We run local delivery rounds for shops, and we build and mend our own field equipment.
We need a sidewalk delivery robot that carries groceries and parcels to the door, watched from a control room.

1. Volume: 50 robots a year.
2. Load: 30 kg, of which up to 10 kg may ride on an upper level. A parcel of 500 x 380 x 270 mm must go in from either side. Goods sit at least 400 mm above the ground.
3. Size: at most 1,300 mm long, 750 mm wide and 1,350 mm high, aerials included. It must turn round on a footway 1,500 mm wide.
4. Mass: at most 150 kg empty, for our van ramps.
5. Travel: at least 3.5 km/h on the level, fully loaded. It climbs 1 in 8, holds there without power, and gets over 20 mm lips.
6. Energy: 4 hours on one charge at an average draw of 200 W. Our chargers are for 25.6 V. One person changes the battery in the street with a key, lifting at most 15 kg.
7. Safety: it slows for people and stops when its front or rear touches something, even if the navigation computer has failed. Emergency stop to ISO 13850.
8. Customers open it with a code. Nothing that opens may trap fingers where it turns. With a flat battery, our staff can take out the goods with a key and push the robot away.
9. It works in rain and road spray, with lights front and rear. No cable may hang where it can be caught.
10. Motor drivers and safety electronics can be reached without lifting off the cargo space.
11. Cost: 20,000 euros a robot, and no more than 50,000 euros of tooling in all.
12. Our workshop prints, welds, turns, laser cuts, folds, saws and mills. Suppliers nearby cast, extrude, mould, stamp, forge, form plastics and assemble circuit boards.

# The design

**What 180 kg on a ramp asks for**

I size for the limit: 150 kg empty plus 30 kg of goods. On 1 in 8, with 3% rolling resistance, the pull is 180 x 9.81 x (0.124 + 0.03) = 272 N. Two driven wheels of 265 mm then need 18 Nm each. A 20 mm lip met from standstill is harder. Pushing the front wheels over it takes about 0.65 of their load, so 570 N, or 38 Nm a wheel. For the skin I allow a person leaning with 200 N.

**Turning on a narrow footway**

Two driven rear wheels steer by their speed difference, so the robot turns about the middle of the rear axle. The front must then move sideways. Castors are the simple answer, but a 250 mm castor with 40 mm trail sweeps a 330 mm circle. Two of them take 660 of the 750 mm allowed and leave only 90 mm for a frame between them. Small castors fit, but a 150 mm wheel needs a push of 0.93 of its load at the lip, more than the tyres can grip.

I choose 250 mm omni wheels, each with six large and six small rollers alternating round the rim. They never swing. The front corner sweeps about 870 mm from the pivot and the rear corner 430 mm, so a turn takes 1.3 m.

**Drives that hold without power**

A motor built into the wheel would need a brake of about 15 Nm there. With a 30:1 planetary reducer, a 2 Nm spring-applied brake on the motor shaft holds 60 Nm at the wheel. The motor gives 1 Nm at 2,400 rpm. I count on 21 Nm continuous and 45 Nm peak at the wheel, at 80 rpm: 80/60 x π x 0.265 = 1.11 m/s, or 4.0 km/h. Motor, reducer and brake lie inboard on the wheel's axis, with about 33 mm left between the two units.

The 20 mm C45 axle runs in two 6204 bearings. A kerb that pushes a wheel sideways with its own load of 441 N bends the axle by 441 x (0.1325 + 0.037) = 75 Nm at the outer bearing. That is 95 MPa. The keyway under the wheel's hub sees a little more, about 100 MPa.

**Keeping four wheels on the ground**

Four rigid wheels would leave one in the air on a lip. A rocking front axle cures that but supports a tall locker on a triangle. I give each front wheel a leading arm of 130 mm with its own spring. The spring's 11.4 N/mm acts 90 mm from the pivot, so the wheel feels 11.4 x (90/130)² = 5.5 N/mm. A quarter of the payload, 74 N, sinks it about 13 mm. Travel is 32 mm up and 18 mm down. A threefold bump puts 1.3 kN on the stub axle, 36 mm from the arm: 48 Nm, or 121 MPa in S355. A kerb push of 441 N at the foot of the wheel is worse: 441 x (0.125 + 0.024) = 66 Nm where the axle narrows to 15 mm, or 198 MPa.

**A low battery under a light locker**

The 25.6 V, 40 Ah pack weighs 10.5 kg and lies between the axles. Loading it from above would mean opening the cargo floor, so it slides out to the left through a keyed lid.

The base is welded from 40 x 40 x 3 mm steel tube. Half the total load at the middle of one rail, over the 615 mm wheelbase, gives 136 Nm and about 30 MPa at a 9 mm hole. The locker frame is 30 x 30 x 3 mm aluminium tube with solid corner posts. Its tubes weigh 4.9 kg; in steel they would weigh about 14 kg, high up. Six M8 screws join the two frames.

**Doors for a stranger's hands**

A top lid would make customers reach over a wall 1.1 m high to a floor at 0.47 m. Side-hinged doors would reach 660 mm out over the footway, top-hinged ones only 400 mm. I hinge one door at the top of each side, opening to 100 degrees. The hinge knuckle fills the seam, so no gap opens there. A gas strut draws the door shut near the end and lifts it beyond 22 degrees. A servo claw locks it, and a keyed cable pulls both claws open without power.

The parcel passes between shelf rails 560 mm apart and through 305 mm of height above the liner's edge. The shelf lifts out for it.

**Touch alone is too late**

With half the weight on braked tyres and a grip of 0.6, the robot needs 0.2 m to stop from 4 km/h on the level and 0.36 m down 1 in 8, and more as braking takes weight off the rear. No bumper of sensible depth gives that. Three safety scanners, two at the front corners and one at the rear, slow and stop it first; their fields have to be worked out for the downhill stop. The bumpers are the last resort. Rubber contact strips wrap their corners, and each bar yields 9 mm on spring loops in front of a proximity sensor, so a knock beside the strip also counts. A safety board, separate from the computer, drops the contactors and brakes.

**Large skins without large tools**

Injection moulds for panels a metre long would spend the tooling budget many times over for 50 sets a year. The large skins are vacuum formed in 3 mm ASA, with the face in dark polycarbonate, and their openings are routed. Forming asks for draft and even walls, so the body is split into panels. Pods, camera housings and stays are printed in PA12, which needs no tools. The locker's stays are screwed to its frame first, so the frame is the jig on which face, roof and tail are bonded.

Sheet parts are laser cut and folded, frame tubes sawn, and hubs and drive housings turned. None of these needs a dedicated mould. Tyres and roller treads are moulded rubber in small tools.

**Wires, rain and access**

Motors, reducers, brakes, scanners, lidar, computer and lock servos are bought. At rated drive the pack gives 27 A through a 40 A fuse. The drive circuit has its own breaker, so the safety board stays alive when it trips.

The drivers, safety board and body board sit in a gasketed box behind the cargo bay, on rubber mounts. One trunk runs forward under the deck and another above the ceiling. There are no hoses.

**Building and mending**

The base comes first: welded frame, drives, front arms, battery tray, bumpers and base covers, then looms while it is open from above. The locker frame is bolted on, then come electronics, stays, skins, doors and pods. The pack goes in last. In service, four hatch screws and four lid screws open the electronics box.

**Check against the brief**

- Volume: every process suits 50 a year.
- Load: the parcel fits from both sides, and goods sit at 473 mm. 10 kg at the middle of the shelf gives 98 x 0.56 / 4 = 14 Nm, about 50 MPa. All 30 kg on the cargo floor's 290 mm span, taken by a strip as wide, gives 294 x 0.29 / 4 = 21 Nm, again about 50 MPa. Both sheets yield at about 190 MPa. Met. The raised door stands 0.8 to 0.9 m above the ground, so customers stoop under it. Its bare edge of 2.5 mm sheet would cut a head that comes up too soon, so a soft EPDM profile, 6.5 mm thick, is stuck round its three free sides once the door hangs. Under the raised door, the striker and the pan's flanges still hang 36 to 38 mm below the sheet, and their bare 2 mm edges can cut a head too. They must be covered as well; soft caps that clear the claw and the ejector have to be worked out.
- Size: 1,179 x 652 x 1,218 mm, turning in 1.3 m, against 1,300 x 750 x 1,350 mm and 1.5 m. Met. With the scanners moved out as asked below, 578 mm over the rear arches plus a 112 mm pod make it about 700 mm wide. Its corners then sweep about 885 and 455 mm, together 1.34 m, which still meets both limits.
- Mass: the design mass is 120 kg, but from the parts' volumes and listed weights I estimate about 130 kg. Both are under 150 kg; to be weighed.
- Speed and ramp: 4.0 km/h against 3.5 km/h, and 18 Nm needed against 21 Nm. Holding takes 15 Nm against 60 Nm. Nose down, a grip of 0.6 holds unless the weight sits 1.4 m up, higher than the robot. Met by calculation.
- Lips: 38 Nm against a 45 Nm peak, but the tyres need a grip of 0.65, more than the 0.6 I count on for stopping. A start against a lip is to be tested. By that sum it slips, so a drive program, not in the model yet, must back off and take lips with a run-up: lifting one axle's 883 N by 20 mm takes 18 J, and at 4.0 km/h the robot carries 111 J. What the knock takes from that is to be tested.
- Energy: 1,024 Wh / 200 W = 5.1 h against 4 h. Met at that draw, which is to be measured. The pack suits the 25.6 V chargers, at up to 8 A, once they have XLR plugs that ground the inhibit contact. The pack change needs a key and a 10.5 kg lift, close to the ground; with 15 kg allowed, met.
- Stopping: missed, and still to be tested. The sides have no contact strip, and the only stop button is at the rear. A second button must go on the front, in series with the first. The face goes on at a slant, so a seat that takes the push, and the leads to it, have to be worked out. The front scanners sit inside the line of the skirts and miss a leg close to the flank, so they must move outward until they see along both sides, and watch them in every turn. Both bumpers must widen with them, or a post could strike a scanner's pod unfelt. The scanners' exact place, their longer brackets, and bumper ends that don't give way before the bar moves have to be worked out. The model that follows has neither these changes, nor the soft caps under the doors asked for above, nor the door hinge and the splash guard asked for below, and all of them must be made before release.
- Access: the code panel is on the left only, so a customer on the right walks round. Hinge seam: the 4.5 mm knuckle leaves 0.75 mm on either side, too little for a finger, so met. Each door's gas strut folds in beside the edge of the opening and may still pinch, so the need that nothing traps fingers is missed. The struts must go, and a thicker hinge that still fills its seam must hold the door up and end its swing. Its friction may act only on the way down, or the spring that pushes the right door ajar would stall; its torque and the push to shut the door have to be worked out. The keyed release has to turn the lock servos without power, so it is to be tested, as is the pushing force with the brakes freed.
- Rain: to be tested. The drive bay is open to the road, so a splash guard under the drives must be added. Lights are fitted at both ends, and cables run inside or behind the bumpers.
- Electronics: met for drivers and safety board. The computer needs the roof off.
- Cost: not costed. Formed skins, printed housings and cut sheet serve it, but parts and tools must be priced against 20,000 and 50,000 euros before release.

design.py (build123d, millimetres) builds the pieces and their assembly, and ends with product, the parts list, where each made piece names the folder of its shop programs. Its other words: bodies: what moves as one, the first standing still; joins: how the copies of a body hold; joints: a tree, each at 0 in the pose drawn; stops: copies that meet at the end of a range; loops: pins that close a linkage; couples: gears, screws, belts and cables; followers: pushed along until they touch; rolls: how it runs on the floor; springs: their two ends; cables: drawn only; order: each copy with the way it comes from, and how far; show: about six seconds of the product at work; along: threaded on before the wire is fixed; bends: pressed aside as the other moves; carries: the load of its use; yearly: how many are made in a year; spec: the ratings, loads, sizes and flows of such a product; drives: what moves each axis; tools: tool points with their payload; harnesses: wires and cables with their ends, holds and runs, cut to length. Part 1 of 5:

FILE: design.py
"""It looks along -y; its left side is +x."""
import contextlib
import functools
import math

from build123d import *


SIDES = {"left": 1, "right": -1}

# Wheels
REAR_X, REAR_Y, REAR_D, TYRE_W = 250, 310, 265, 58
FRONT_X, FRONT_Y, FRONT_D = 232, -305, 250
RIM_D, RIM_SCREWS, RIM_PCD, COVER_SNAP_R = 216, 5, 62, 78
TREAD_NOTCHES = 48
RIM_FLANGE_D, RIM_FLANGE_W = 224, 4  # buried in the tyre
ROLLERS = 6  # of each size, round one omni wheel
BIG_R, BIG_L, BIG_CORE_D, BIG_SEAT = 95, 62, 44, 14.5  # axis from the hub, length, core, bearing's outer face
SMALL_R, SMALL_L, SMALL_CORE_D = 108, 48, 23
SHIM_T = 0.8  # between a small roller's inner rings and its lugs
CRADLE_T, CRADLE_HOLES, CAP_SNAP_R, SNAP_HOLE = 12, (41, 53), 47, 10

# Drive unit, along its own axis outward from the drive plate
RATIO, DRIVE_D, PILOT_D, TIE_PCD, FLANGE_PCD, BRAKE_PCD = 30, 94, 96, 82, 114, 62
REDUCER_Z, MOTOR_Z, STACK_Z, SHIELD_Z, BRAKE_Z, ENCODER_Z = -8, -52, -88, -104, -113, -145
AXLE_BEARINGS, ROTOR_BEARINGS, SEAL_Z, HUB_Z, WEB_Z, NUT_Z = (-2, 28), (-63, -106), 44.5, 54, 62, 82
AXLE_KEYS, ROTOR_KEYS, LEAD_Z, HUB_WASHER_T = (-17, 67.5), (-42, -120), -97.5, 4
AXLE_SPACER_L = 16
SHAFT_END, MAGNET_Z, ENCODER_H = -136, -151, 15
LEVER_AT, LEVER_L, LEVER_OPEN, SHEATH_X = (43, BRAKE_Z - 8), 16, 30, 70

# Base frame
TUBE, TUBE_WALL, PLATE = 40, 3, 8
RAIL_X, RAIL_Z, RAIL_Y = 150, 210, (-420, 504)
RAIL_TOP, RAIL_IN, RAIL_OUT = RAIL_Z + TUBE / 2, RAIL_X - TUBE / 2, RAIL_X + TUBE / 2
CROSS_Y, BASE_POST_Y, STAY_Y, TAIL_SCREW_Y = (-360, -120, 232), (-275, 285), (-80, 100), 470
DECK_Z, DECK_T = 404, 3
PAN_Z, PAN_SCREWS = 84, [(x, y) for x in (-90, 90) for y in (-62, 70)]
CLEAT_X, CLEAT_Y, BRACKET_SCREW_Z = 252, (-115, 123), (362, 382)
NUT_HEAD, RIVET_HOLE = 0.6, {4: 6, 5: 7, 6: 9}  # a rivet nut stands so far off its tube; its hole by thread
SEAT_Z, UNDER_Z = RAIL_TOP + NUT_HEAD, RAIL_TOP - TUBE - NUT_HEAD

# Battery bay: the pack slides out to the left, 3 under the rails and 2.4 under the strap
BATTERY, BATTERY_Y, BATTERY_Z, DOCK_X, DOCK = (450, 212, 96), 4, PAN_Z + 7, -192, (30, 120, 60)
TRAY_W, TRAY_SCREW_Y, DOCK_Z = BATTERY[1] + 2, (BATTERY_Y - 122, BATTERY_Y + 122), BATTERY_Z + 37
STRAP_X, STRAP_T, LID_X, LID_T, LID_TOP, LID_LOCK_Z, TONGUE_Y = 230, 6, 262, 3, 224, 206, 70

# Front suspension
PIVOT_Y, PIVOT_Z, ARM_X, ARM_T, ARM_RANGE = -175, 140, 184, 12, (-14, 8)  # the wheel rises 32 and drops 18
STOP_R, STOP_D, SPRING_Y, LUG_Z = 50, 16, -265, 105
SPRING_D, SPRING_WIRE, SPRING_COILS, SPRING_FREE, SPRING_L = 40, 4.5, 8, 118, RAIL_Z - TUBE / 2 - LUG_Z
BUFFER_Y, BUFFER_D, BUFFER_L = -316, 40, 63

# Locker frame and doors
MID_Y, BAR, BAR_WALL = 5, 30, 3
SILL_X, JOINT_PITCH, HOOP_Y, POST_X, TOP_Z = 200, 300, 325, 250, 930
SILL_Z = DECK_Z + DECK_T + BAR  # top of the sills
FLOOR_Z, SHEET = SILL_Z + BAR, 2
WALL_Y = HOOP_Y + BAR / 2  # from the locker's middle to a bulkhead
BULKHEAD_SCREW_Z, SKIN_SCREW_Z, SHELF_Z = (490, 690, 900), (510, 610, 790), 650
OPENING, OPENING_Z, PAN_Y, PAN_SPAN, RIB = 622, (471, 811), 290, (476, 796), 25
STRUT_X, STRUT_HEAD, STRUT_Y, STRUT_L, STRUT_STROKE = 256, (248, 762), 300, 265, 100
CLAW_X, CLAW_Z, CLAW_OPEN, STRIKER_Z, STRIKER_W = 220, 453, 45, 451, 80  # the striker pulls 1 under the claw's axis, so its load shuts the claw
CLAW_EYE, DOOR_MAGNET = (5, -10), (240, 33)
STRIKER_X, EJECTOR_Y, EJECTOR_L, EJECTOR_STROKE = 234, -26, 120, 30

DOOR_X, DOOR_T, DOOR_L, DOOR_Z, HEADER_Z = 272, 2.5, 660, (434, 836.5), (842.5, 906)
HEADER_ROWS, NUT_PLATE_Y, NUT_PITCH = (850, 892), 204, 24
HEADER_SCREWS = [(s * NUT_PLATE_Y + k * NUT_PITCH / 2, z) for s in (-1, 1) for k in (-1, 1) for z in HEADER_ROWS]
CORNER_SCREW_Y = 320
HEADER_SCREWS += [(s * CORNER_SCREW_Y, z) for s in (-1, 1) for z in HEADER_ROWS]
HEADER_STUDS = [(s * NUT_PLATE_Y, sum(HEADER_ROWS) / 2) for s in (-1, 1)]
HINGE_X, HINGE_Z, DOOR_OPEN = DOOR_X + DOOR_T / 2, (DOOR_Z[1] + HEADER_Z[0]) / 2, 100  # the knuckle fills the seam at every angle
KNUCKLE_D, KNUCKLES, LEAF_W, LEAF_T = 4.5, 33, 16, 1

# Skin. A row is height, half width, nose, tail, and how far the side recess is sunk.
WALL, BOND, SEAM, GROOVE_W, GROOVE_D = 3, 0.1, 2, 1.6, 0.7
LIP, SQUEEZE = 8, 0.6  # a seam seal laps so far behind a panel, and is so much wider than its seam
RECESS_X, SIDE_Z, BAND_Z, ROOF_Z, HATCH_Z, FACE_Y, REAR_SEAM_Y = 268, (352, 978), (968, 1022), 1010, (362, 860), -365, 425
LOCKER_ROWS = [(258, 40, -335, 300, 0), (258, 95, -378, 350, 0), (280, 150, -408, 400, 0), (322, 207, -436, 450, 0), (350, 260, -450, 490, 0),
               (385, 294, -460, 522, 0), (406, 305, -465, 536, 0), (416, 308, -467, 539, 0), (424, 310, -468, 541, 1), (432, 311, -469, 543, 1),
               (446, 312, -471, 546, 1), (505, 315, -476, 551, 1), (640, 313, -476, 546, 1), (800, 308, -466, 526, 1), (920, 302, -453, 505, 1),
               (975, 296, -444, 492, 1), (1014, 288, -434, 481, 0.5), (1058, 266, -412, 464, 0), (1086, 205, -358, 420, 0), (1097, 100, -270, 330, 0),
               (1098, 30, -200, 250, 0)]
FACE_EDGE = [(-394, 352), (-408, 440), (-408, 700), (-392, 978)]  # y, z
BROW_Z, BROW_X = 970, 245  # the brow's lowest point, and where it meets the roof's edge
# Base cover. A row is height, half width, nose, tail, and how far the nose dips under the chin.
BASE_ROWS = [(50, 278, -488, 470, 0), (130, 276, -486, 468, 0), (205, 274, -482, 455, 0), (262, 271, -466, 428, 25), (298, 262, -452, 402, 42),
             (326, 232, -440, 386, 60), (336, 219, -428, 376, 74), (352, 216, -416, 374, 98), (374, 214, -400, 372, 128), (386, 170, -370, 340, 144)]
SKIRT_X, SKIRT_Z, NOSE_Y, NOSE_Z, DISH_Z = 208, (75, 360), -245, 208, 242
FRONT_ARCH, REAR_ARCH = (-298, 112, 172), (322, 112, 168)  # y, z, radius
ARCH_STAY_RISE, ARCH_STAY_SPAN, ARCH_SCREW_R = 14, 40, 156  # degrees and radius about the rear arch's axis
NOSE_OPENING = [(0, -394), (172, -394), (208, -366), (224, -325), (222, -305), (216, -285), (216, -200), (0, -200)]

# Lamps and sensors
LAMP_X, LAMP_Z, LAMP_D, LAMP_HOLE, LAMP_PCD = 150, 578, 104, 96, 82
BROW_ARC, BROW_W, EYE_AT, SENSOR_Z = ((106, 817), (125, 830), (147, 837)), 13, (156, 798), 700
INDICATOR_ARC, PILLAR_SEAM_Y, SKIRT_SEAM_Y, STRIP_JOINT_X = ((166, 966), (201, 974), (236, 984)), -358, 130, 235
HATCH_SEAM_Y, HATCH_SEAM_R, SEAM_FOOT_Z, BAND_LINES_Z = 392, 18, 385, (988, 1000)
SCOOP_R, SCOOP_DEEP, SCOOP_L, SCOOP_AHEAD = 40, 5, 28, 44  # the hollow ahead of a side camera's lens
CHIN_SLOT = (301, 136, 8)  # height, length, width
LIDAR_Y, LIDAR_Z, LIDAR_D, CAP_D, CAP_Z = -362, 1036, 103, 118, (1094, 1143)
STALK_X, STALK_Y, STALK_Z, ANTENNA_D, ANTENNA_Z = 78, -338, 1132, 106, 1186
NICHE_W, NICHE_Z, CAMERA_Z, MAST_Y = 92, 1030, 998, -340
POD_X, POD_Y, POD_D, POD_Z, SCANNER_Z = 238, -422, 112, (275, 355), 335
BRACKET_Y, BRACKET_T = BASE_POST_Y[0] - TUBE / 2 - NUT_HEAD, 5
SIDE_CAMERA, GRILLE = (322, 30, 1006), (-12, 948)
GRILLE_HOLES = [(GRILLE[0] + 10 * (i - 4) + 5 * (j % 2), GRILLE[1] + 7 * (j - 2)) for j in range(5) for i in range(9 - j % 2)]
PILLAR_HOLES = [(-376, 644 + 13 * k) for k in range(4)]
REAR_POST_X, REAR_POST_Y, REAR_POST_D, REAR_POST_Z = 192, 540, 50, (190, 352)
TAIL_X, TAIL_Y, TAIL_Z = 180, 478, 922
STOP_Y = 493  # the stop head stands clear of the skin even when latched
REAR_CAMERA = (0, 478, 1092)
HOOD_NOSE, HOOD_LAND = ((29, 339), (42, 369)), 12  # the hood's blunt nose from above, and the length of it that is bonded

# Bumpers: half width, height, bow, corner radius, depth, depth of the bar, place of the packers
BUMPER_Z, FRONT_BUMPER_Y, REAR_BUMPER_Y = 147, -533, 628
FRONT_BUMPER, REAR_BUMPER = (296, 116, 32, 45, 95, 39, 205), (302, 124, 8, 30, 46, 50, 250)
BUMPER_GAP, BUMPER_TRAVEL, MOUNT_T, BUMPER_BAR_T, GUIDE_X, GUIDE_Z = 70, 9, 4, 5, 160, 28
LOOP_X, LOOP_Z, LOOP_L, LOOP_W, LOOP_T, LOOP_HOLES, SPACER_T, CLAMP_T = 100, -6, 150, 40, 0.8, (16, 24), 8, 5
LOOP_D, LOOP_FREE = BUMPER_GAP - 2 * SPACER_T, 2  # each end is rolled 2 degrees more open than it sits
SLIDE_SENSOR_Z, END_SCREW_Y, END_SCREW_Z = -18, 37, 33
GUIDE_HOLE = 10.8
LOW_STOP_T, LOW_STOP_Z, SENSOR_BACK = 5, (100, 116), 3  # the sensor's face stays so far behind the four stops

# Electronics box, seen from behind
BOX, BOX_DEEP, BOX_Z, MOUNT_H, STANDOFF_H = 400, 100, 640, 20, 10
BOX_MOUNTS = [(u, v) for u in (-182, 182) for v in (-158, 182)]
PORT_Z, TAIL_COVER_Y, CHARGE_AT, SWITCH_AT, RELEASE_AT = 62, 428, (50, 280), (5, 322), (90, 322)
FREEWHEEL_AT, FREEWHEEL_PULL, DECK_PORT = (-75, 466), 8, (60, 140)
STEM_D, STEM_FLATS, STEM_PLAY = 22, 20, 0.3  # what a key or a hand twists has two flats on its M22 stem
BOX_LOW_PORTS, BOX_TOP_PORTS = [(u, 36) for u in (-140, -45, 45, 140)], [(u, PORT_Z) for u in (110, 165)]
POWER_BORES = {"minus": (6.2, 5, 6), "plus": (6.2, 0, -8), "data": (2.6, -7, 6)}  # of a bung: diameter and place
SIGNAL_BORES = {"rear": (9, 3, 8), "front": (11, 3, -6), "locks": (4.6, -9, 1)}
DRIVE_BOARD, SAFETY_BOARD, BODY_BOARD, BROW_BOARD = (100, 90), (140, 90), (140, 80), (64, 40)
DRIVE_BOARD_AT, SAFETY_BOARD_AT, BODY_BOARD_AT = [(-135, -105), (135, -105)], (95, 10), (85, 120)
BREAKER_AT, BUSBAR_AT, CONTACTORS_AT, CONVERTER_AT = (-48, -95), (8, -100), [(-55, 10), (-135, 10)], (-120, 125)
RESISTOR_AT, GLAND_AT, VENT_AT = (10, 55), (-65, 55), (110, 42)  # on both side walls
GASKET_T, BOX_RIM, ATTIC_FAN_AT, ATTIC_PORT = 6, BOX_DEEP - 4, (85, 1004), (-132, 960)
COMPUTER_AT, ROUTER_AT, SPEAKER_X = (0, 70), (130, -130), 240

STAY_D = 26
STAYS = {
    "Lower face stay": (Plane((0, MID_Y - WALL_Y - SHEET, 492), (1, 0, 0), (0, -1, 0)), 150),
    "Upper face stay": (Plane((0, MID_Y - WALL_Y - SHEET, 886), (1, 0, 0), (0, -1, 0)), 160),
    "Front roof stay": (Plane((0, -240, TOP_Z + SHEET)), 160),
    "Rear roof stay": (Plane((0, 260, TOP_Z + SHEET)), 160),
    "Left tail stay": (Plane((133, MID_Y + WALL_Y + SHEET, 879), (1, 0, 0), (0, 1, 0)), 83),
    "Right tail stay": (Plane((-133, MID_Y + WALL_Y + SHEET, 879), (1, 0, 0), (0, 1, 0)), 83),
    "Left hatch stay": (Plane((226, MID_Y + WALL_Y + SHEET, 680), (0, 0, 1), (0, 1, 0)), 145),
    "Right hatch stay": (Plane((-226, MID_Y + WALL_Y + SHEET, 680), (0, 0, 1), (0, 1, 0)), 145),
}

EDGE_BREAK = 0.3  # cut edges that a hand meets are chamfered, brushed or tumbled so much before coating; drawn square
PITCH = {3: 0.5, 4: 0.7, 5: 0.8, 6: 1, 8: 1.25, 10: 1.5, 12: 1.75, 16: 2}
ALONG_X = Plane.YZ  # sketch in y and z, depth is x
FROM_FRONT = Plane.XZ  # sketch in x and z, depth is -y


# ---------------------------------------------------------------- features

def block(x0, x1, y0, y1, z0, z1):
    return Solid.make_box(x1 - x0, y1 - y0, z1 - z0, Plane((x0, y0, z0)))


def rods(d, low, high, spots=((0, 0),), plane=Plane.XY):
    """Round bars square to a plane, between two depths."""
    return [Solid.make_cylinder(d / 2, high - low, Plane(plane.from_local_coords((*s, low)), plane.x_dir, plane.z_dir)) for s in spots]


def slab(w, h, r, low, high, at=(0, 0), plane=Plane.XY):
    """A rounded rectangle on a plane, between two depths."""
    with BuildPart() as part:
        with BuildSketch(plane.offset(low)), Locations(at):
            RectangleRounded(w, h, r)
        extrude(amount=high - low)
    return part.part


def cut(shapes):
    add(shapes, mode=Mode.SUBTRACT)


def keep(shape):
    add(shape, mode=Mode.INTERSECT)


def circle_of(count, d, start=0):
    return [(d / 2 * math.cos(math.radians(start + 360 * k / count)), d / 2 * math.sin(math.radians(start + 360 * k / count))) for k in range(count)]


def corners(w, h, at=(0, 0)):
    return list(dict.fromkeys((at[0] + i * w / 2, at[1] + j * h / 2) for i in (-1, 1) for j in (-1, 1)))


def contour(profile):
    """Radius and height of each corner of a turned section, from (diameter, height) or (diameter, height, chamfer)."""
    points, out = [Vector(p[0] / 2, p[1]) for p in profile], []
    for k, p in enumerate(profile):
        out += [points[k] + (points[(k + i) % len(points)] - points[k]).normalized() * p[2] for i in (-1, 1)] if len(p) > 2 else [points[k]]
    return [(p.X, p.Y) for p in out]


def turned(profile):
    with BuildPart() as part:
        with BuildSketch(Plane.XZ):
            Polygon(*contour(profile), align=None)
        revolve(axis=Axis.Z)
    return part.part


def box_tube(side, wall, low, high, plane=Plane.XY):
    with BuildPart() as tube:
        with BuildSketch(plane.offset(low)):
            RectangleRounded(side, side, wall)
            Rectangle(side - 2 * wall, side - 2 * wall, mode=Mode.SUBTRACT)
        extrude(amount=high - low)
    return tube.part


def folded(line, t, low, high, plane, radius=None):
    """Sheet bent along the corners of its middle line; the inside radius is one thickness unless given."""
    r, p = radius or t, [Vector(q) for q in line]
    ways = [(b - a).normalized() for a, b in zip(p, p[1:])]
    pairs = list(zip(ways[:1] + ways, ways + ways[-1:]))
    mitres = [Vector(-(a + b).Y, (a + b).X) * (t / 2 / (1 + a.dot(b))) for a, b in pairs]
    with BuildPart() as sheet:
        with BuildSketch(plane.offset(low)) as section:
            Polygon(*[q - m for q, m in zip(p, mitres)], *[q + m for q, m in zip(p, mitres)][::-1], align=None)
            for q, m, (a, b) in list(zip(p, mitres, pairs))[1:-1]:
                inward = m * math.copysign(1, a.cross(b).Z)
                fillet(section.vertices().sort_by_distance(q + inward)[0], r)
                fillet(section.vertices().sort_by_distance(q - inward)[0], r + t)
        extrude(amount=high - low, dir=plane.z_dir)
    return sheet.part


def keyway(d, width, depth, length, z):
    """A closed seat for a DIN 6885 key, on the +x side of a shaft."""
    with BuildPart() as seat:
        with BuildSketch(ALONG_X.offset(d / 2 - depth)), Locations((0, z)):
            SlotOverall(length, width, rotation=90)
        extrude(amount=depth + 1)
    return seat.part


def snap_posts(spots, root, seat, grip):
    """Split posts that reach down from root, rest on a plate at seat and catch behind it."""
    tip = seat - grip
    with BuildPart() as post:
        add(turned([(14, root), (14, seat), (SNAP_HOLE - 0.3, seat), (SNAP_HOLE - 0.3, tip), (SNAP_HOLE + 1.2, tip - 0.6), (SNAP_HOLE + 1.2, tip - 1.4), (SNAP_HOLE - 1.4, tip - 5), (4, tip - 5), (4, seat + 2), (10.6, seat + 5), (10.6, root)]))
        cut([block(-1, 1, -8, 8, tip - 6, root - 4)] + [block(-8, 8, y, y + 5.2, tip - 6, tip) for y in (-8, 2.8)])  # barbs only where the halves bend
    return [Pos(*s) * post.part for s in spots]


def double_d(low, high, at, plane=Plane.XY):
    """The cut-out that keeps a stem with two flats from turning."""
    with BuildPart() as hole:
        with BuildSketch(plane.offset(low)), Locations(at):
            Circle((STEM_D + STEM_PLAY) / 2)
            Rectangle(STEM_FLATS + STEM_PLAY, 2 * STEM_D, mode=Mode.INTERSECT)
        extrude(amount=high - low)
    return hole.part


def stem_flats(low, high):
    return [block(x, x + 2, -8, 8, low, high) for x in (-STEM_FLATS / 2 - 2, STEM_FLATS / 2)]


def other_hand(part):
    with BuildPart() as twin:
        add(part)
        mirror(about=Plane.YZ, mode=Mode.REPLACE)
    return twin.part


# ---------------------------------------------------------------- the skin's bodies

def blend(points, steps, closed):
    """Points on the smooth curve that a control polygon guides."""
    p = [points[-1], *points, *points[:2]] if closed else [points[0] * 2 - points[1], *points, points[-1] * 2 - points[-2]]
    spots = [(i, k / steps) for i in range(len(p) - 3) for k in range(steps)] + ([] if closed else [(len(p) - 4, 1)])
    return [(p[i] * (1 - t) ** 3 + p[i + 1] * (3 * t**3 - 6 * t * t + 4) + p[i + 2] * (3 * (t + t * t - t**3) + 1) + p[i + 3] * t**3) / 6 for i, t in spots]


def sculpted(halves, inset, steps):
    """A symmetric loft through smoothed half outlines, its surface moved inward by inset."""
    rings = [blend([Vector(-x, y, z) for x, y, z in h[:0:-1]] + [Vector(p) for p in h[:-1]], steps, True) for h in halves]
    grid = list(zip(*(blend(list(column), steps, False) for column in zip(*rings))))
    wires, n = [], len(grid[0])
    for j, ring in enumerate(grid):
        below, above = grid[max(j - 1, 0)], grid[min(j + 1, len(grid) - 1)]
        moved = [p - (ring[(i + 1) % n] - ring[i - 1]).cross(above[i] - below[i]).normalized() * inset for i, p in enumerate(ring)]
        if j in (0, len(grid) - 1):
            moved = [Vector(p.X, p.Y, moved[0].Z) for p in moved]
        wires.append(Wire([Edge.make_spline(moved, periodic=True, parameters=list(range(n + 1)))]))
    return Solid.make_loft(wires)


def locker_half(z, w, nose, tail, sunk):
    """Half an outline of the locker: bowed face, front pillar, side recess, rear pillar and tail."""
    k = w / 312
    front, y0, y1 = w - 18 * k, max(-358, nose + 94 * k), min(398, tail - 98 * k)
    recess = [(front, y0 + 14), (front, y0 + 24), (front + k, y0 + 50), (w - 6 * k, (y0 + y1) / 2 - 110), (w - 2 * k, (y0 + y1) / 2 + 70), (w, y1 - 85), (w, y1 - 56), (w, y1 - 44)]
    plan = [(0, nose), (90 * k, nose + 4 * k), (185 * k, nose + 26 * k), (253 * k, nose + 52 * k), (front - 6 * k, nose + 80 * k), (front, y0)]
    plan += [(x + (min(RECESS_X, x + 6) - x) * sunk, y) for x, y in recess]
    plan += [(w, y1), (w, y1 + 14 * k), (w, tail - 72 * k), (w - 32 * k, tail - 26 * k), (200 * k, tail - 10 * k), (100 * k, tail - k), (0, tail)]
    return [(x, y, z) for x, y in plan]


def base_half(z, w, nose, tail, dip):
    k = w / 274
    plan = [(0, nose, 1), (80 * k, nose + 2, 1), (160 * k, nose + 14, 0.75), (206 * k, nose + 44, 0.45), (w - 10, nose + 100, 0.25), (w, nose + 160, 0.05), (w, nose + 240, 0),
            (w, 0, 0), (w, tail - 160, 0), (w, tail - 60, 0), (w - 30 * k, tail, 0), (120 * k, tail + 12, 0), (0, tail + 14, 0)]
    return [(x, y, z - share * dip) for x, y, share in plan]


@functools.cache
def locker_body(inset=0):
    return sculpted([locker_half(*row) for row in LOCKER_ROWS], inset, 2)


@functools.cache
def base_body(inset=0):
    return sculpted([base_half(*row) for row in BASE_ROWS] + [base_half(DISH_Z, 60, -330, 260, 0)], inset, 3)


def skin_at(start, way, inset=0):
    """Where a line from inside the locker meets its skin, and the outward normal there."""
    return max(locker_body(inset).find_intersection_points(Axis(start, way)), key=lambda hit: hit[0].dot(Vector(way)))


@functools.cache
def lamp_plane(side):
    point, normal = skin_at((side * LAMP_X, 0, LAMP_Z), (0, -1, 0))
    return Plane(point, (0, 0, 1), (normal.X, normal.Y, 0))


# ---------------------------------------------------------------- formed covers

def side_outline(grow=0):
    """The side surround as seen from the side; the face keeps a seam's width from it."""
    with BuildSketch() as outline:
        Polygon((REAR_SEAM_Y, SIDE_Z[1]), *FACE_EDGE[::-1], (REAR_SEAM_Y, SIDE_Z[0]), align=None)
        for corner, r in zip(FACE_EDGE[1:], (400, 2000, 45)):
            fillet(outline.vertices().sort_by_distance((*corner, 0))[0], r)
        if grow:
            offset(amount=grow)
    return outline.sketch


def brow_outline(drop=0, niche=False):
    """What lies above the brow line, seen from the front."""
    with BuildSketch() as outline:
        with BuildLine():
            ThreePointArc((-BROW_X, ROOF_Z - drop), (0, BROW_Z - drop), (BROW_X, ROOF_Z - drop))
            Polyline((BROW_X, ROOF_Z - drop), (350, ROOF_Z - drop), (350, 1200), (-350, 1200), (-350, ROOF_Z - drop), (-BROW_X, ROOF_Z - drop))
        make_face()
        if niche:
            with Locations((0, NICHE_Z - 60)):
                RectangleRounded(NICHE_W, 120, 24, mode=Mode.SUBTRACT)
    return outline.sketch


def brow_slot(side, width):
    with BuildSketch() as slot:
        SlotArc(Edge.make_three_point_arc(*[(side * x, z) for x, z in BROW_ARC]), width)
    return slot.sketch


def face_outline():
    with BuildSketch() as outline:
        with Locations((0, 650)):
            Rectangle(680, 900)
        cut(brow_outline(SEAM))
        for side in (-1, 1):
            cut(brow_slot(side, BROW_W))
            with Locations((side * LAMP_X, LAMP_Z)):
                Circle(LAMP_HOLE / 2, mode=Mode.SUBTRACT)
        with Locations((0, CHIN_SLOT[0])):
            SlotOverall(*CHIN_SLOT[1:], mode=Mode.SUBTRACT)
    return outline.sketch


def roof_openings():
    with BuildSketch() as openings:
        with Locations((0, LIDAR_Y)):
            Circle(LIDAR_D / 2 + 1.5)
        with Locations((STALK_X, STALK_Y)):
            SlotOverall(56, 22, rotation=90)
        with Locations((0, REAR_CAMERA[1] - 70)):
            RectangleRounded(56, 80, 10)  # the rear camera comes out through here
    return openings.sketch


def camera_notches():  # a driver reaches the side cameras, and their leads pass over the bands
    with BuildSketch() as notches, Locations(corners(568, 0, (0, SIDE_CAMERA[1]))):
        RectangleRounded(40, 56, 6)
    return notches.sketch


def face_lines():
    """Outlines of the dark lenses: three more arcs of each eye, a sensor under it, the indicators and the middle window."""
    arcs = [[(EYE_AT[0] + i * (x - EYE_AT[0]), EYE_AT[1] + j * (z - EYE_AT[1])) for x, z in BROW_ARC] for i, j in ((-1, 1), (1, -1), (-1, -1))]
    with BuildSketch() as lenses:
        for side in (-1, 1):
            for arc in (*arcs, INDICATOR_ARC):
                SlotArc(Edge.make_three_point_arc(*[(side * x, z) for x, z in arc]), BROW_W)
            with Locations((side * EYE_AT[0], SENSOR_Z)):
                Circle(6)
        with Locations((0, BROW_Z - 43)):
            RectangleRounded(NICHE_W, 70, 24)
    return lenses.wires()


def surround_lines():
    """Seams of the front pillar, of the sill, and of the hatch where it wraps round the rear pillar."""
    top = HATCH_Z[1] + SEAM / 2
    with BuildLine() as hatch:
        FilletPolyline((HATCH_SEAM_Y, SEAM_FOOT_Z), (HATCH_SEAM_Y, top), (REAR_SEAM_Y + 1, top), radius=HATCH_SEAM_R)
    upright = [(PILLAR_SEAM_Y, SEAM_FOOT_Z, DOOR_Z[0]), (PILLAR_SEAM_Y, HEADER_Z[1], SIDE_Z[1] + 1), (MID_Y + DOOR_L / 2, SEAM_FOOT_Z, DOOR_Z[0] - 20)]
    return [Edge.make_line((y, low), (y, high)) for y, low, high in upright] + [hatch.wire()]


def band_lines():
    return [Edge.make_line(*[(MID_Y + s * DOOR_L / 2, z) for s in (-1, 1)]) for z in BAND_LINES_Z]


def skirt_lines():  # the seam runs out on the shoulder
    return [Edge.make_line((SKIRT_SEAM_Y, 200), (SKIRT_SEAM_Y, 292))]


def grooves(lines, plane, low, high, body):
    """What an engraver takes out of a cover along these lines."""
    with BuildSketch() as traces:
        for line in lines:
            if line.is_closed:
                add(Face(line.offset_2d(GROOVE_W / 2)))
                cut(Face(line.offset_2d(-GROOVE_W / 2)))
            else:
                SlotArc(line, GROOVE_W)
    return prism(traces.sketch, plane, low, high) - body(GROOVE_D)


def nose_opening():
    with BuildSketch() as opening:
        Polygon(*NOSE_OPENING, align=None)
        mirror(about=Plane.YZ)
        fillet([v for v in opening.vertices() if abs(v.X) > 1], 8)
    return opening.sketch


def arches():
    with BuildSketch() as openings:
        for y, z, r in (FRONT_ARCH, REAR_ARCH):
            with Locations((y, z)):
                Circle(r)
    return openings.sketch


def tail_openings():
    with BuildSketch() as openings:
        with Locations((-TAIL_X, TAIL_Z), (TAIL_X, TAIL_Z)):
            Circle(29.5)
        with Locations((0, TAIL_Z)):
            Circle(23)
    return openings.sketch


def prism(sketch, plane, low, high):
    with BuildPart() as part:
        with BuildSketch(plane.offset(low)):
            add(sketch)
        extrude(amount=high - low, dir=plane.z_dir)
    return part.part


def make_face_panel():
    with BuildPart() as face:
        add(prism(face_outline(), FROM_FRONT, -FACE_Y, 600))
        cut(prism(side_outline(SEAM), ALONG_X, -400, 400))
        keep(locker_body())
        cut(locker_body(WALL))
        cut(grooves(face_lines(), FROM_FRONT, -FACE_Y, 500, locker_body))
    return face.part


def make_roof():
    with BuildPart() as roof:
        add(prism(brow_outline(niche=True), FROM_FRONT, 300, 600))
        add(block(-350, 350, -300, 600, ROOF_Z, 1200))
        cut([prism(roof_openings(), Plane.XY, LIDAR_Z - 4, 1200), prism(camera_notches(), Plane.XY, ROOF_Z, 1200)])
        keep(locker_body())
        cut(locker_body(WALL))
    return roof.part


@functools.cache
def make_left_surround():
    with BuildPart() as side:
        add(prism(side_outline(), ALONG_X, 100, 400))
        cut(prism(surround_openings(), ALONG_X, 100, 400))
        keep(locker_body())
        cut(locker_body(WALL))
        cut(rods(4.5, 250, 300, [(MID_Y + s * HOOP_Y, z) for s in (-1, 1) for z in SKIN_SCREW_Z] + [(MID_Y + y, z) for y, z in HEADER_SCREWS], ALONG_X)
            + rods(4, 250, 300, GRILLE_HOLES, ALONG_X) + rods(7, 250, 320, PILLAR_HOLES + [(MID_Y + y, z) for y, z in HEADER_STUDS], ALONG_X))
        cut(grooves(surround_lines(), ALONG_X, 200, 320, locker_body))
    return side.part


def surround_openings():
    with BuildSketch() as openings:
        with Locations((MID_Y, sum(OPENING_Z) / 2)):
            RectangleRounded(OPENING, OPENING_Z[1] - OPENING_Z[0], 6)
        with Locations((MID_Y, STRIKER_Z + 13)):
            RectangleRounded(STRIKER_W + 10, 34, 4)
        with Locations((MID_Y, sum(HEADER_Z) / 2)):
            Circle(10)
    return openings.sketch


def make_right_surround():
    return other_hand(make_left_surround())


@functools.cache
def make_left_band():
    """Bonded behind the surround along its whole length; the roof laps over it and sheds the rain outward."""
    with BuildPart() as band:
        add(block(100, 400, FACE_Y + SEAM, REAR_SEAM_Y, *BAND_Z))
        keep(locker_body(WALL + 3 * BOND))
        cut(locker_body(2 * WALL + BOND))
        cut(grooves(band_lines(), ALONG_X, 200, 320, lambda depth: locker_body(WALL + depth)))
    return band.part


def make_right_band():
    return other_hand(make_left_band())


def make_rear_band():
    with BuildPart() as band:
        add(block(-400, 400, REAR_SEAM_Y + SEAM, 600, *BAND_Z))
        keep(locker_body(WALL + BOND))
        cut(locker_body(2 * WALL))
    return band.part


def make_tail_shell():
    with BuildPart() as shell:
        add(block(-400, 400, REAR_SEAM_Y + SEAM, 600, HATCH_Z[1] + SEAM, SIDE_Z[1]))
        cut(prism(tail_openings(), FROM_FRONT, -600, -400))
        keep(locker_body())
        cut(locker_body(WALL))
    return shell.part


@functools.cache
def hatch_seats(side):
    """Where the hatch's screws stand on its skin, each square to it."""
    plane, half = STAYS[f"{side} hatch stay"]
    return [Plane(point, z_dir=normal) for point, normal in (skin_at(plane.from_local_coords((s * half, 0, 0)), plane.z_dir) for s in (-1, 1))]


def make_service_hatch():
    with BuildPart() as hatch:
        add(block(-400, 400, REAR_SEAM_Y + SEAM, 600, *HATCH_Z))
        keep(locker_body())
        cut(locker_body(WALL))
        cut([rods(7, -5, 2, plane=seat)[0] for seat in hatch_seats("Left") + hatch_seats("Right")])
    return hatch.part


def rear_flare(inset=0):
    """The raised arch over a rear wheel."""
    with BuildPart() as flare:
        with BuildSketch(Plane((0, *REAR_ARCH[:2]))) as section:
            Polygon((150, -20), (289, -20), (289, 186), (262, 196), (150, 202), align=None)
            fillet(section.vertices().sort_by_distance((289, 186, 0))[0], 10)
            fillet(section.vertices().sort_by_distance((262, 196, 0))[0], 40)
            if inset:
                offset(amount=-inset)
            split(bisect_by=Plane.XZ, keep=Keep.BOTTOM)
        revolve(axis=Axis((0, *REAR_ARCH[:2]), (1, 0, 0)))
    return flare.part


@functools.cache
def plain_skirt():
    with BuildPart() as skirt:
        add(base_body())
        add(rear_flare())
        keep(block(SKIRT_X, 400, NOSE_Y, 600, *SKIRT_Z) - prism(arches(), ALONG_X, 100, 450))
        cut(base_body(WALL))
        cut(rear_flare(WALL))
        cut(grooves(skirt_lines(), ALONG_X, 200, 290, base_body))
    return skirt.part


def battery_window():
    with BuildSketch() as window, Locations((BATTERY_Y, (BATTERY_Z + LID_TOP) / 2)):
        RectangleRounded(TRAY_W + 4, LID_TOP - BATTERY_Z + 5, 4)
    return window.sketch


def make_left_skirt():
    with BuildPart() as skirt:
        add(plain_skirt())
        cut(prism(battery_window(), ALONG_X, 250, 300))
    return skirt.part


def make_right_skirt():
    return other_hand(plain_skirt())


def make_nose_cover():
    with BuildPart() as nose:
        add(block(-400, 400, -600, NOSE_Y - SEAM, NOSE_Z, 400))
        cut(prism(arches(), ALONG_X, -450, 450))
        add(block(-150, 150, -440, -380, DISH_Z - 8, 400))
        cut(prism(nose_opening(), Plane.XY, 100, 450))
        keep(base_body())
        cut(base_body(WALL))
    return nose.part


@functools.cache
def make_left_arch_trim():
    y, z, r = FRONT_ARCH
    with BuildPart() as trim:
        add(rods(2 * r + 26, 228, 300, [(y, z)], ALONG_X))
        cut(rods(2 * r - 2, 200, 300, [(y, z)], ALONG_X))
        keep(block(200, 300, -378, 0, SKIRT_Z[0], 400))
        keep(base_body(-4))
        cut(base_body(-BOND))
        cut(block(200, 300, NOSE_Y - SEAM, NOSE_Y, 200, 400) - base_body(-3))  # seam
    return trim.part


def make_right_arch_trim():
    return other_hand(make_left_arch_trim())


# ---------------------------------------------------------------- seals of the skin

def seam_seal(stem, lip):
    """A T-section strip: its stem is squeezed in the seam, and its lip lies behind both panels."""
    with BuildPart() as seal:
        add(lip & locker_body(WALL))
        add(stem & locker_body(GROOVE_D))
        cut(locker_body(2 * WALL))
    return seal.part


def face_zone(grow):
    """The left half of the face, with its edge moved outward."""
    with BuildPart() as zone:
        add(block(NICHE_W / 2 + 2.3, 340, -500, FACE_Y + grow, HATCH_Z[0], 1100))
        cut([prism(brow_outline(SEAM - grow), FROM_FRONT, 300, 600), prism(side_outline(SEAM - grow), ALONG_X, 0, 400)])
    return zone.part


@functools.cache
def make_left_face_seal():
    band = block(100, 400, FACE_Y + 1, 0, BAND_Z[0] - 0.5, 1100)
    return seam_seal(face_zone(SEAM + SQUEEZE) - face_zone(0), face_zone(SEAM + LIP) - face_zone(-LIP) - band)


def make_right_face_seal():
    return other_hand(make_left_face_seal())


@functools.cache
def make_left_tail_seal():
    y = REAR_SEAM_Y
    lip = block(200, 400, y - LIP, y + SEAM + LIP, HATCH_Z[0], BAND_Z[0] - 0.5) + block(200, 400, y, y + SEAM + SQUEEZE, BAND_Z[0] - 1, BAND_Z[1])
    return seam_seal(block(200, 400, y, y + SEAM + SQUEEZE, HATCH_Z[0], SIDE_Z[1]), lip)


def make_right_tail_seal():
    return other_hand(make_left_tail_seal())


def make_hatch_seal():
    y, z = REAR_SEAM_Y + SEAM + LIP, HATCH_Z[1]
    return seam_seal(block(-400, 400, y, 600, z - SQUEEZE, z + SEAM), block(-400, 400, y, 600, z - LIP, z + SEAM + 3.5))


def make_niche_seal():
    with BuildPart() as seal:
        add(niche_walls(400))
        keep(locker_body(WALL - SQUEEZE))
        cut(locker_body(2 * WALL))
    return seal.part


@functools.cache
def make_left_grille_membrane():
    with BuildPart() as membrane:
        add(slab(96, 37, 4, 250, 300, GRILLE, ALONG_X))
        keep(locker_body(WALL))
        cut(locker_body(WALL + GROOVE_D))
    return membrane.part


def make_right_grille_membrane():
    return other_hand(make_left_grille_membrane())


def make_lamp_collar():
    return turned([(56, 2), (60, 2), (60, 24, 1), (56, 24)])


def make_stop_collar():
    return turned([(29.5, 0), (49, 0), (49, 14, 2), (29.5, 14)])


# ---------------------------------------------------------------- bonded stays

def stay(name):
    plane, half = STAYS[name]
    pad, bore, (web, deep) = STAY_D if "tail" in name else 42, STAY_D - 6, (5, 42) if "roof" in name else (3, 22)
    reach = [(skin_at(plane.from_local_coords((s * half, 0, 0)), plane.z_dir, WALL)[0] - plane.origin).dot(plane.z_dir) for s in (-1, 1)]
    with BuildPart() as part:
        add(plane * block(-half, half, -web / 2, web / 2, min(reach) - deep, max(reach) + 40))
        for s, long in zip((-1, 1), reach):
            add(plane * Pos(s * half, 0) * turned([(0, 0), (STAY_D, 0, 1), (STAY_D, long - 22), (pad, long - 9), (pad, long + 20), (0, long + 20)]))
            cut(plane * Pos(s * half, 0) * turned([(0, 0), (6, 0), (6, 14), (bore, 21), (bore, long - 22, 4), (0, long - 22)]))
            cut([plane * vent for vent in rods(8, -STAY_D, STAY_D, [(s * half, long - 50)], FROM_FRONT)])
        keep(locker_body(WALL + BOND))
        if "hatch" in name:
            cut([rods(6, -16, 0, plane=seat)[0] for seat in hatch_seats(name.split()[0])])
    return part.part


def make_lower_face_stay():
    return stay("Lower face stay")


def make_upper_face_stay():
    return stay("Upper face stay")


def make_front_roof_stay():
    return stay("Front roof stay")


def make_rear_roof_stay():
    return stay("Rear roof stay")


def make_left_tail_stay():
    return stay("Left tail stay")


def make_right_tail_stay():
    return stay("Right tail stay")


def make_left_hatch_stay():
    return stay("Left hatch stay")


def make_right_hatch_stay():
    return stay("Right hatch stay")


def make_skirt_stay():
    with BuildPart() as part:
        add(block(RAIL_X - 14, 280, -15, 15, RAIL_TOP, SEAT_Z + 18))
        cut(block(RAIL_X - 14, RAIL_X + 5.5, -5.5, 5.5, RAIL_TOP, SEAT_Z))  # passes over the rivet nut's head
        cut(block(RAIL_X - 14, 262, -12, 12, SEAT_Z + 5, SEAT_Z + 18))
        add(block(262, 280, -22, 22, RAIL_TOP, SEAT_Z + 32))
        cut(rods(6.6, SEAT_Z, SEAT_Z + 5, [(RAIL_X, 0)]))
        keep(base_body(WALL + BOND))
    return part.part


def make_skirt_cleat():
    with BuildPart() as part:
        add(block(CLEAT_X - 8, 280, -8, 8, PAN_Z + SHEET, PAN_Z + 14))
        add(block(268, 280, -8, 8, PAN_Z + SHEET, PAN_Z + 70))
        cut(rods(6, PAN_Z, PAN_Z + 14, [(CLEAT_X, 0)]))
        keep(base_body(WALL + BOND))
    return part.part


ARCH_AT = {s: Plane((0, *REAR_ARCH[:2]), Vector(0, 1, 0).rotate(Axis.X, ARCH_STAY_RISE), (s, 0, 0)) for s in (1, -1)}
ARCH_SCREWS = [tuple(Vector(ARCH_SCREW_R, 0).rotate(Axis.Z, s * ARCH_STAY_SPAN / 4))[:2] for s in (-1, 1)]
ARCH_FOOT = (RAIL_OUT + LOW_STOP_T, RAIL_OUT + LOW_STOP_T + 5)


def make_arch_stay():
    """About the arch's axis. Its pad is bonded in the skirt's tail, and its foot is screwed to the rear bumper stop from behind the tyre."""
    r, (foot, seat) = ARCH_SCREW_R, ARCH_FOOT
    outside = [(r - 9, foot), (r + 12, foot), (r + 44, SKIRT_X), (r + 44, 276)]
    edge = Plane.XZ.rotated((0, 0, -ARCH_STAY_SPAN / 2))
    with BuildPart() as part:
        with BuildSketch(edge):
            Polygon(*outside, (r + 28, 276), (r + 34, 256), (r + 36, SKIRT_X), (r + 9, seat), (r - 9, seat), align=None)
        revolve(axis=Axis.Z, revolution_arc=ARCH_STAY_SPAN)
        for k in range(3):  # ribs
            with BuildSketch(edge.rotated((0, 0, k * (ARCH_STAY_SPAN - 1.2) / 2))):
                Polygon(*outside, (r + 28, 276), (r - 9, seat + 10), align=None)
            revolve(axis=Axis.Z, revolution_arc=1.2)
        keep(ARCH_AT[1].location.inverse() * rear_flare(WALL + BOND))
        cut(rods(6, foot, seat, ARCH_SCREWS))
    return part.part


def make_nose_stay():
    with BuildPart() as part:
        add(block(-110, 110, -500, -452, SEAT_Z - 12, SEAT_Z + 5))
        add([block(x - 16, x + 16, -460, CROSS_Y[0] + 14, RAIL_TOP, SEAT_Z + 5) for x in (-80, 80)])
        cut([block(x - 5.5, x + 5.5, CROSS_Y[0] - 5.5, CROSS_Y[0] + 14, RAIL_TOP, SEAT_Z) for x in (-80, 80)])  # pass over the rivet nuts' heads
        cut(rods(6.6, SEAT_Z, SEAT_Z + 5, corners(160, 0, (0, CROSS_Y[0]))))
        keep(base_body(WALL + BOND))
    return part.part


# ---------------------------------------------------------------- bumpers: the nose is the origin, +y points inward

LOOP_SCREWS = [spot for s in (-1, 1) for spot in corners(*LOOP_HOLES, (s * LOOP_X, LOOP_Z))]


def bumper_plan(sizes, inset):
    half, _, bow, corner, depth, *_ = sizes
    back = half + (depth + 60 - bow) * math.tan(math.radians(3))
    with BuildSketch() as plan:
        with BuildLine():
            ThreePointArc((-half, bow), (0, 0), (half, bow))
            Polyline((half, bow), (back, depth + 60), (-back, depth + 60), (-half, bow))
        make_face()
        fillet(plan.vertices().group_by(Axis.Y)[0], corner)
        if inset:
            offset(amount=-inset, kind=Kind.INTERSECTION)
    return plan.sketch


@functools.cache
def bumper_body(sizes, inset=0):
    high, depth, lean = sizes[1] / 2 - inset, sizes[4], math.tan(math.radians(3))
    with BuildPart() as body:
        add(prism(bumper_plan(sizes, inset), Plane.XY, -80, 80))
        with BuildSketch(ALONG_X):
            Polygon(*[(y, s * (high + (y - depth) * lean)) for y, s in ((-5, -1), (depth + 40, -1), (depth + 40, 1), (-5, 1))], align=None)
        extrude(amount=400, both=True, mode=Mode.INTERSECT)
        fillet([e for e in body.edges() if abs(e.center().Z) > 20 and e.center().Y < depth + 39], 24 - inset)
    return body.part


def end_screw_seats(side):
    """On the drafted end of the rear bumper."""
    half, _, bow, *_ = REAR_BUMPER
    lean = math.tan(math.radians(3))
    return [Plane((side * (half + (END_SCREW_Y - bow) * lean), END_SCREW_Y, s * END_SCREW_Z), z_dir=(side, -lean, 0)) for s in (-1, 1)]


def bumper_cover(sizes, seats=()):
    with BuildPart() as cover:
        add(bumper_body(sizes))
        keep(block(-400, 400, -10, sizes[4], -100, 100))
        cut(bumper_body(sizes, WALL))
        cut(rods(10, -6, 1, [(0, 8)], FROM_FRONT))
        for seat in seats:
            cut(rods(4.5, -5, 1, plane=seat))
    return cover.part


def contact_strip(sizes):
    """A rubber safety edge, with the gland of its lead on the back."""
    with BuildPart() as strip:
        add(prism(bumper_plan(sizes, -9), Plane.XY, -6, 23))
        keep(block(-400, 400, -20, sizes[4] - 6, -50, 50))
        fillet([e for e in strip.edges() if abs(e.center().Z - 8.5) > 10 and e.center().Y < sizes[4] - 6.1], 7)
        cut(prism(bumper_plan(sizes, 0), Plane.XY, -20, 40))
        cut([block(x - 0.75, x + 0.75, -20, 60, -20, 40) - prism(bumper_plan(sizes, -7), Plane.XY, -20, 40) for x in (-STRIP_JOINT_X, STRIP_JOINT_X)])  # joints of the end caps
        add(rods(8, -8, 2, [(0, 8)], FROM_FRONT))
    return strip.part


def bumper_packer(sizes, seats=()):
    back, x = sizes[5] - BUMPER_BAR_T, sizes[6]
    with BuildPart() as packer:
        add(block(x - 26, x + 26, 0, back, -28, 28))
        cut(block(x - 22, x + 22, 0, back, -10, 10))
        cut(rods(6, -back, 13 - back, corners(0, 40, (x, 0)), FROM_FRONT))
        for seat in seats:
            add(block(x + 18, x + 60, END_SCREW_Y - 7, back, seat.origin.Z - 10, seat.origin.Z + 10))
            cut(rods(3.4, -15, 0, plane=seat))
        keep(bumper_body(sizes, WALL + BOND))
    return packer.part


def bumper_bar(sizes, long, high, corner):
    with BuildPart() as bar:
        add(slab(long, high, corner, -sizes[5], BUMPER_BAR_T - sizes[5], plane=FROM_FRONT))
        cut(rods(5.5, -60, 0, corners(2 * sizes[6], 40) + LOOP_SCREWS, FROM_FRONT) + rods(18, -60, 0, [(0, 8)], FROM_FRONT))
        cut(rods(GUIDE_HOLE, -60, 0, [(GUIDE_X, GUIDE_Z)], FROM_FRONT) + [slab(14, GUIDE_HOLE, 5, -60, 0, (-GUIDE_X, GUIDE_Z), FROM_FRONT)])
    return bar.part


def make_front_bumper():
    return bumper_cover(FRONT_BUMPER)


def make_rear_bumper():
    return bumper_cover(REAR_BUMPER, end_screw_seats(1) + end_screw_seats(-1))


def make_front_contact_strip():
    return contact_strip(FRONT_BUMPER)


def make_rear_contact_strip():
    return contact_strip(REAR_BUMPER)


def make_front_packer():
    return bumper_packer(FRONT_BUMPER)


def make_rear_packer():
    return bumper_packer(REAR_BUMPER, end_screw_seats(1))


def make_front_bumper_bar():
    return bumper_bar(FRONT_BUMPER, 462, 84, 8)


def make_rear_bumper_bar():
    return bumper_bar(REAR_BUMPER, 594, 114, 20)


def make_spring_loop():  # a pair gives 24 N/mm
    with BuildPart() as loop:
        with BuildSketch(), Locations((0, LOOP_D / 2)):
            SlotOverall(LOOP_L, LOOP_D)
            SlotOverall(LOOP_L - 2 * LOOP_T, LOOP_D - 2 * LOOP_T, mode=Mode.SUBTRACT)
            with Locations((0, LOOP_D / 2)):
                Rectangle(2, 10, mode=Mode.SUBTRACT)  # the strip's ends
        extrude(amount=LOOP_W / 2, both=True)
        cut(rods(5.5, -LOOP_D - 1, 1, corners(*LOOP_HOLES), FROM_FRONT))
    return loop.part


def loop_plate(t, hole):
    with BuildPart() as plate:
        add(slab(30, LOOP_W, 3, 0, t))
        cut(rods(hole, 0, t, corners(*LOOP_HOLES)))
    return plate.part


def make_loop_clamp():
    return loop_plate(CLAMP_T, 5)


def make_loop_spacer():
    return loop_plate(SPACER_T, 5.5)


SHOULDER_Z, CLIP_Z = BUMPER_GAP - BUMPER_TRAVEL, BUMPER_GAP + BUMPER_BAR_T
BUMPER_GUIDE = [(0, 0), (16, 0, 0.5), (16, SHOULDER_Z, 0.5), (10, SHOULDER_Z), (10, CLIP_Z), (8, CLIP_Z), (8, CLIP_Z + 1.05), (10, CLIP_Z + 1.05), (10, CLIP_Z + 4, 0.8), (0, CLIP_Z + 4)]


def make_bumper_guide():
    """It carries the bar. Its clip ends the travel outward; its shoulder is an upper stop."""
    with BuildPart() as guide:
        add(turned(BUMPER_GUIDE))
        cut(rods(8, 0, 15))
    return guide.part


def hexagon(flats, low, high):
    with BuildPart() as bar:
        with BuildSketch(Plane.XY.offset(low)):
            RegularPolygon(flats / 2, 6, major_radius=False)
        extrude(amount=high - low)
    return bar.part


def make_slide_sensor():  # it opens when the bar has come 2 nearer, wherever the shell is pushed
    with BuildPart() as sensor:
        add([turned([(0, -14), (12, -14, 1), (12, SHOULDER_Z - SENSOR_BACK, 0.5), (0, SHOULDER_Z - SENSOR_BACK)]), hexagon(17, 0, 4)])
    return sensor.part

# ---------------------------------------------------------------- lamps, pods and turret

BEZEL = [(58, -20), (93, -20, 0.5), (93, 0.2), (LAMP_D, 0.2), (LAMP_D, 3, 1.5), (86, 3), (82, 0), (74, -3), (58, -12)]


def make_lamp_bezel():
    with BuildPart() as bezel:
        add(turned(BEZEL))
        cut(rods(4, -20, -11, circle_of(3, LAMP_PCD)))
        cut(rods(3.3, -11, -9, circle_of(3, LAMP_PCD)))
    return bezel.part


@functools.cache
def make_left_lamp_seat():
    with BuildPart() as seat:
        add(lamp_plane(1) * turned([(59, -23), (110, -23, 1), (110, 0), (94, 0), (94, -20), (59, -20)]))
        cut(rods(4.5, -24, -19, circle_of(3, LAMP_PCD), lamp_plane(1)))
        keep(locker_body(WALL + BOND))
    return seat.part


def make_right_lamp_seat():
    return other_hand(make_left_lamp_seat())


def make_headlamp():
    with BuildPart() as lamp:
        add(turned([(0, -48), (56, -48, 3), (56, -26), (94, -26), (94, -23), (57, -23), (57, -12), (52, -12), (36, -18), (32, -18), (30, -12), (18, -7), (0, -5)]))
        cut(rods(4.5, -27, -22, circle_of(3, LAMP_PCD)))
    return lamp.part


BROW_AT, BROW_BACK = (126, 826), -428  # middle and depth of the brow board


@functools.cache
def make_left_brow_light():
    with BuildPart() as light:
        add(slab(72, 48, 6, -BROW_BACK, 480, BROW_AT, FROM_FRONT))
        keep(locker_body(WALL + BOND))
        add(prism(brow_slot(1, BROW_W - 0.8), FROM_FRONT, -BROW_BACK, 480) & locker_body())
        cut(prism(brow_slot(1, BROW_W - 4), FROM_FRONT, -BROW_BACK, 480) & locker_body(1.5))
        cut(slab(46, 36, 4, -BROW_BACK, 4 - BROW_BACK, BROW_AT, FROM_FRONT))
        cut(rods(2.3, -BROW_BACK, 9.5 - BROW_BACK, corners(BROW_BOARD[0] - 8, 0, BROW_AT), FROM_FRONT))
    return light.part


def make_right_brow_light():
    return other_hand(make_left_brow_light())


POD_SCREWS = corners(0, 72, (POD_X, POD_Y))
POD_LID_SCREWS = [(POD_X + 44, POD_Y), (POD_X - 32, POD_Y - 32)]
POD_SEAM = 293
POD_LAND = 1.5  # the square edge in which the top ends under the locker


def pod_body(inset):
    """A round pod with a tail that runs in under the face."""
    with BuildPart() as body:
        with BuildSketch(Plane.XY.offset(POD_Z[0] + inset)), Locations(Location((POD_X, POD_Y), 160)):
            SlotCenterPoint((30, 0), (0, 0), POD_D - 2 * inset)
        extrude(amount=POD_Z[1] - POD_Z[0] - 2 * inset)
        fillet(body.edges().group_by(Axis.Z)[-1], 30 - inset)
        fillet(body.edges().group_by(Axis.Z)[0], 10 - inset)
    return body.part


@functools.cache
def make_left_pod():
    with BuildPart() as pod:
        add(pod_body(0))
        cut(pod_body(2.5) - rods(10, SCANNER_Z + BRACKET_T, 360, POD_SCREWS) - rods(10, POD_SEAM, 360, POD_LID_SCREWS))
        with BuildSketch(FROM_FRONT.offset(340)):  # the tail's underside rises over the nose cover
            Polygon((100, 200), (320, 200), (320, POD_SEAM), (182, POD_SEAM), (150, 308), (150, 360), (100, 360), align=None)
        extrude(amount=160, mode=Mode.SUBTRACT)
        cut(block(POD_X - 70, POD_X + 26, POD_Y + 43, -330, 280, SCANNER_Z + 8))  # way in for the bracket and the lead
        cut(rods(2.8, SCANNER_Z, SCANNER_Z + 14.5, POD_SCREWS) + rods(2.8, POD_SEAM, POD_SEAM + 12, POD_LID_SCREWS))
        cut(locker_body(-SEAM))
        overhang = section(locker_body(-SEAM), Plane.XY.offset(POD_Z[1] - 2.5 + POD_LAND), mode=Mode.PRIVATE).face()
        cut(Solid.extrude(overhang, (0, 0, -20)) - rods(10, SCANNER_Z, 360, POD_SCREWS))
        cut(base_body(-4))
    return pod.part


@functools.cache
def make_left_pod_lid():
    with BuildPart() as lid:
        add(rods(POD_D, POD_Z[0], POD_SEAM, [(POD_X, POD_Y)]))
        fillet(lid.edges().sort_by(Axis.Z)[0], 10)
        add(Pos(POD_X, POD_Y, POD_SEAM) * turned([(0, -4), (POD_D + 6, -4, 1.5), (POD_D + 6, 0, 0.5), (0, 0)]))  # flange at the seam
        cut(Pos(POD_X, POD_Y) * turned([(0, POD_Z[0] + 2.5), (POD_D - 5, POD_Z[0] + 2.5, 5), (POD_D - 5, POD_SEAM), (0, POD_SEAM)]))
        add(rods(11, POD_Z[0] + 2, POD_SEAM, POD_LID_SCREWS))
        cut([slab(51, 130, 25, 270, 300, (POD_X, POD_Y + 40))] + rods(3.9, 270, 300, POD_LID_SCREWS))
        cut(rods(7.6, 270, POD_SEAM - 3, POD_LID_SCREWS))
        cut(base_body(-4))
    return lid.part


def make_right_pod():
    return other_hand(make_left_pod())


def make_right_pod_lid():
    return other_hand(make_left_pod_lid())


@functools.cache
def make_left_scanner_bracket():
    y, z = BRACKET_Y - BRACKET_T / 2, SCANNER_Z + BRACKET_T / 2
    with BuildPart() as bracket:
        add(folded([(-335, z), (y, z), (y, 392)], BRACKET_T, RAIL_X - 18, RAIL_X + 18, ALONG_X, 1.5 * BRACKET_T))
        with BuildSketch(Plane.XY.offset(SCANNER_Z)):
            Polygon((RAIL_X - 18, -322), (RAIL_X - 18, -356), (POD_X - 14, -356), (POD_X - 6, -364), (POD_X - 6, -394), (POD_X - 25, -410), (POD_X - 25, POD_Y - 20), (POD_X - 8, POD_Y - 42),
                    (POD_X + 8, POD_Y - 42), (POD_X + 25, POD_Y - 20), (POD_X + 25, -402), (POD_X + 16, -390), (POD_X + 16, -346), (POD_X - 8, -322), align=None)
        extrude(amount=BRACKET_T)
        cut(rods(3.9, 330, 345, POD_SCREWS) + rods(4.5, 330, 345, corners(36, 0, (POD_X, POD_Y))))
        cut(rods(6.6, -BRACKET_Y, BRACKET_T - BRACKET_Y, [(RAIL_X, at) for at in BRACKET_SCREW_Z], FROM_FRONT))
    return bracket.part


def make_right_scanner_bracket():
    return other_hand(make_left_scanner_bracket())


def make_scanner():
    with BuildPart() as scanner:
        add(slab(50, 50, 6, 0, 50))
        add(turned([(0, 50), (46, 50), (42, 85, 2), (0, 85)]))
        cut(rods(4, 0, 8, corners(36, 0)))
    return scanner.part


def housing_body(inset):
    """The side camera's housing: it grows out of the roof's shoulder and is deepest at its rear."""
    x, y, z = SIDE_CAMERA
    cheek = Plane((x, y - 24, z + 2), (-28, -126, 0), (0, 0, 1))
    scoop = Plane(cheek.from_local_coords((SCOOP_AHEAD, SCOOP_R - SCOOP_DEEP)), cheek.x_dir, cheek.z_dir)
    with BuildPart() as body:
        with BuildSketch(Plane.XY.offset(SIDE_Z[1] + 1 + inset)):
            Polygon((215, y - 168 + inset), (x - 28 - inset, y - 150 + inset), (x - inset, y - 24), (x - inset, y + 30 - inset), (215, y + 62 - inset), align=None)
        extrude(amount=76 - 2 * inset)
        fillet([e for e in body.edges().filter_by(Axis.Z) if e.center().X > 250], 19 - inset)
        fillet([e for e in body.edges().group_by(Axis.Z)[-1] if e.center().X > 220], 17 - inset)
        fillet([e for e in body.edges().group_by(Axis.Z)[0] if e.center().X > 220], 7 - inset)
        with BuildSketch(scoop):
            SlotCenterToCenter(SCOOP_L, 2 * (SCOOP_R + inset))
            split(bisect_by=Plane.XZ)
        revolve(axis=Axis(scoop.origin, scoop.x_dir), mode=Mode.SUBTRACT)
    return body.part
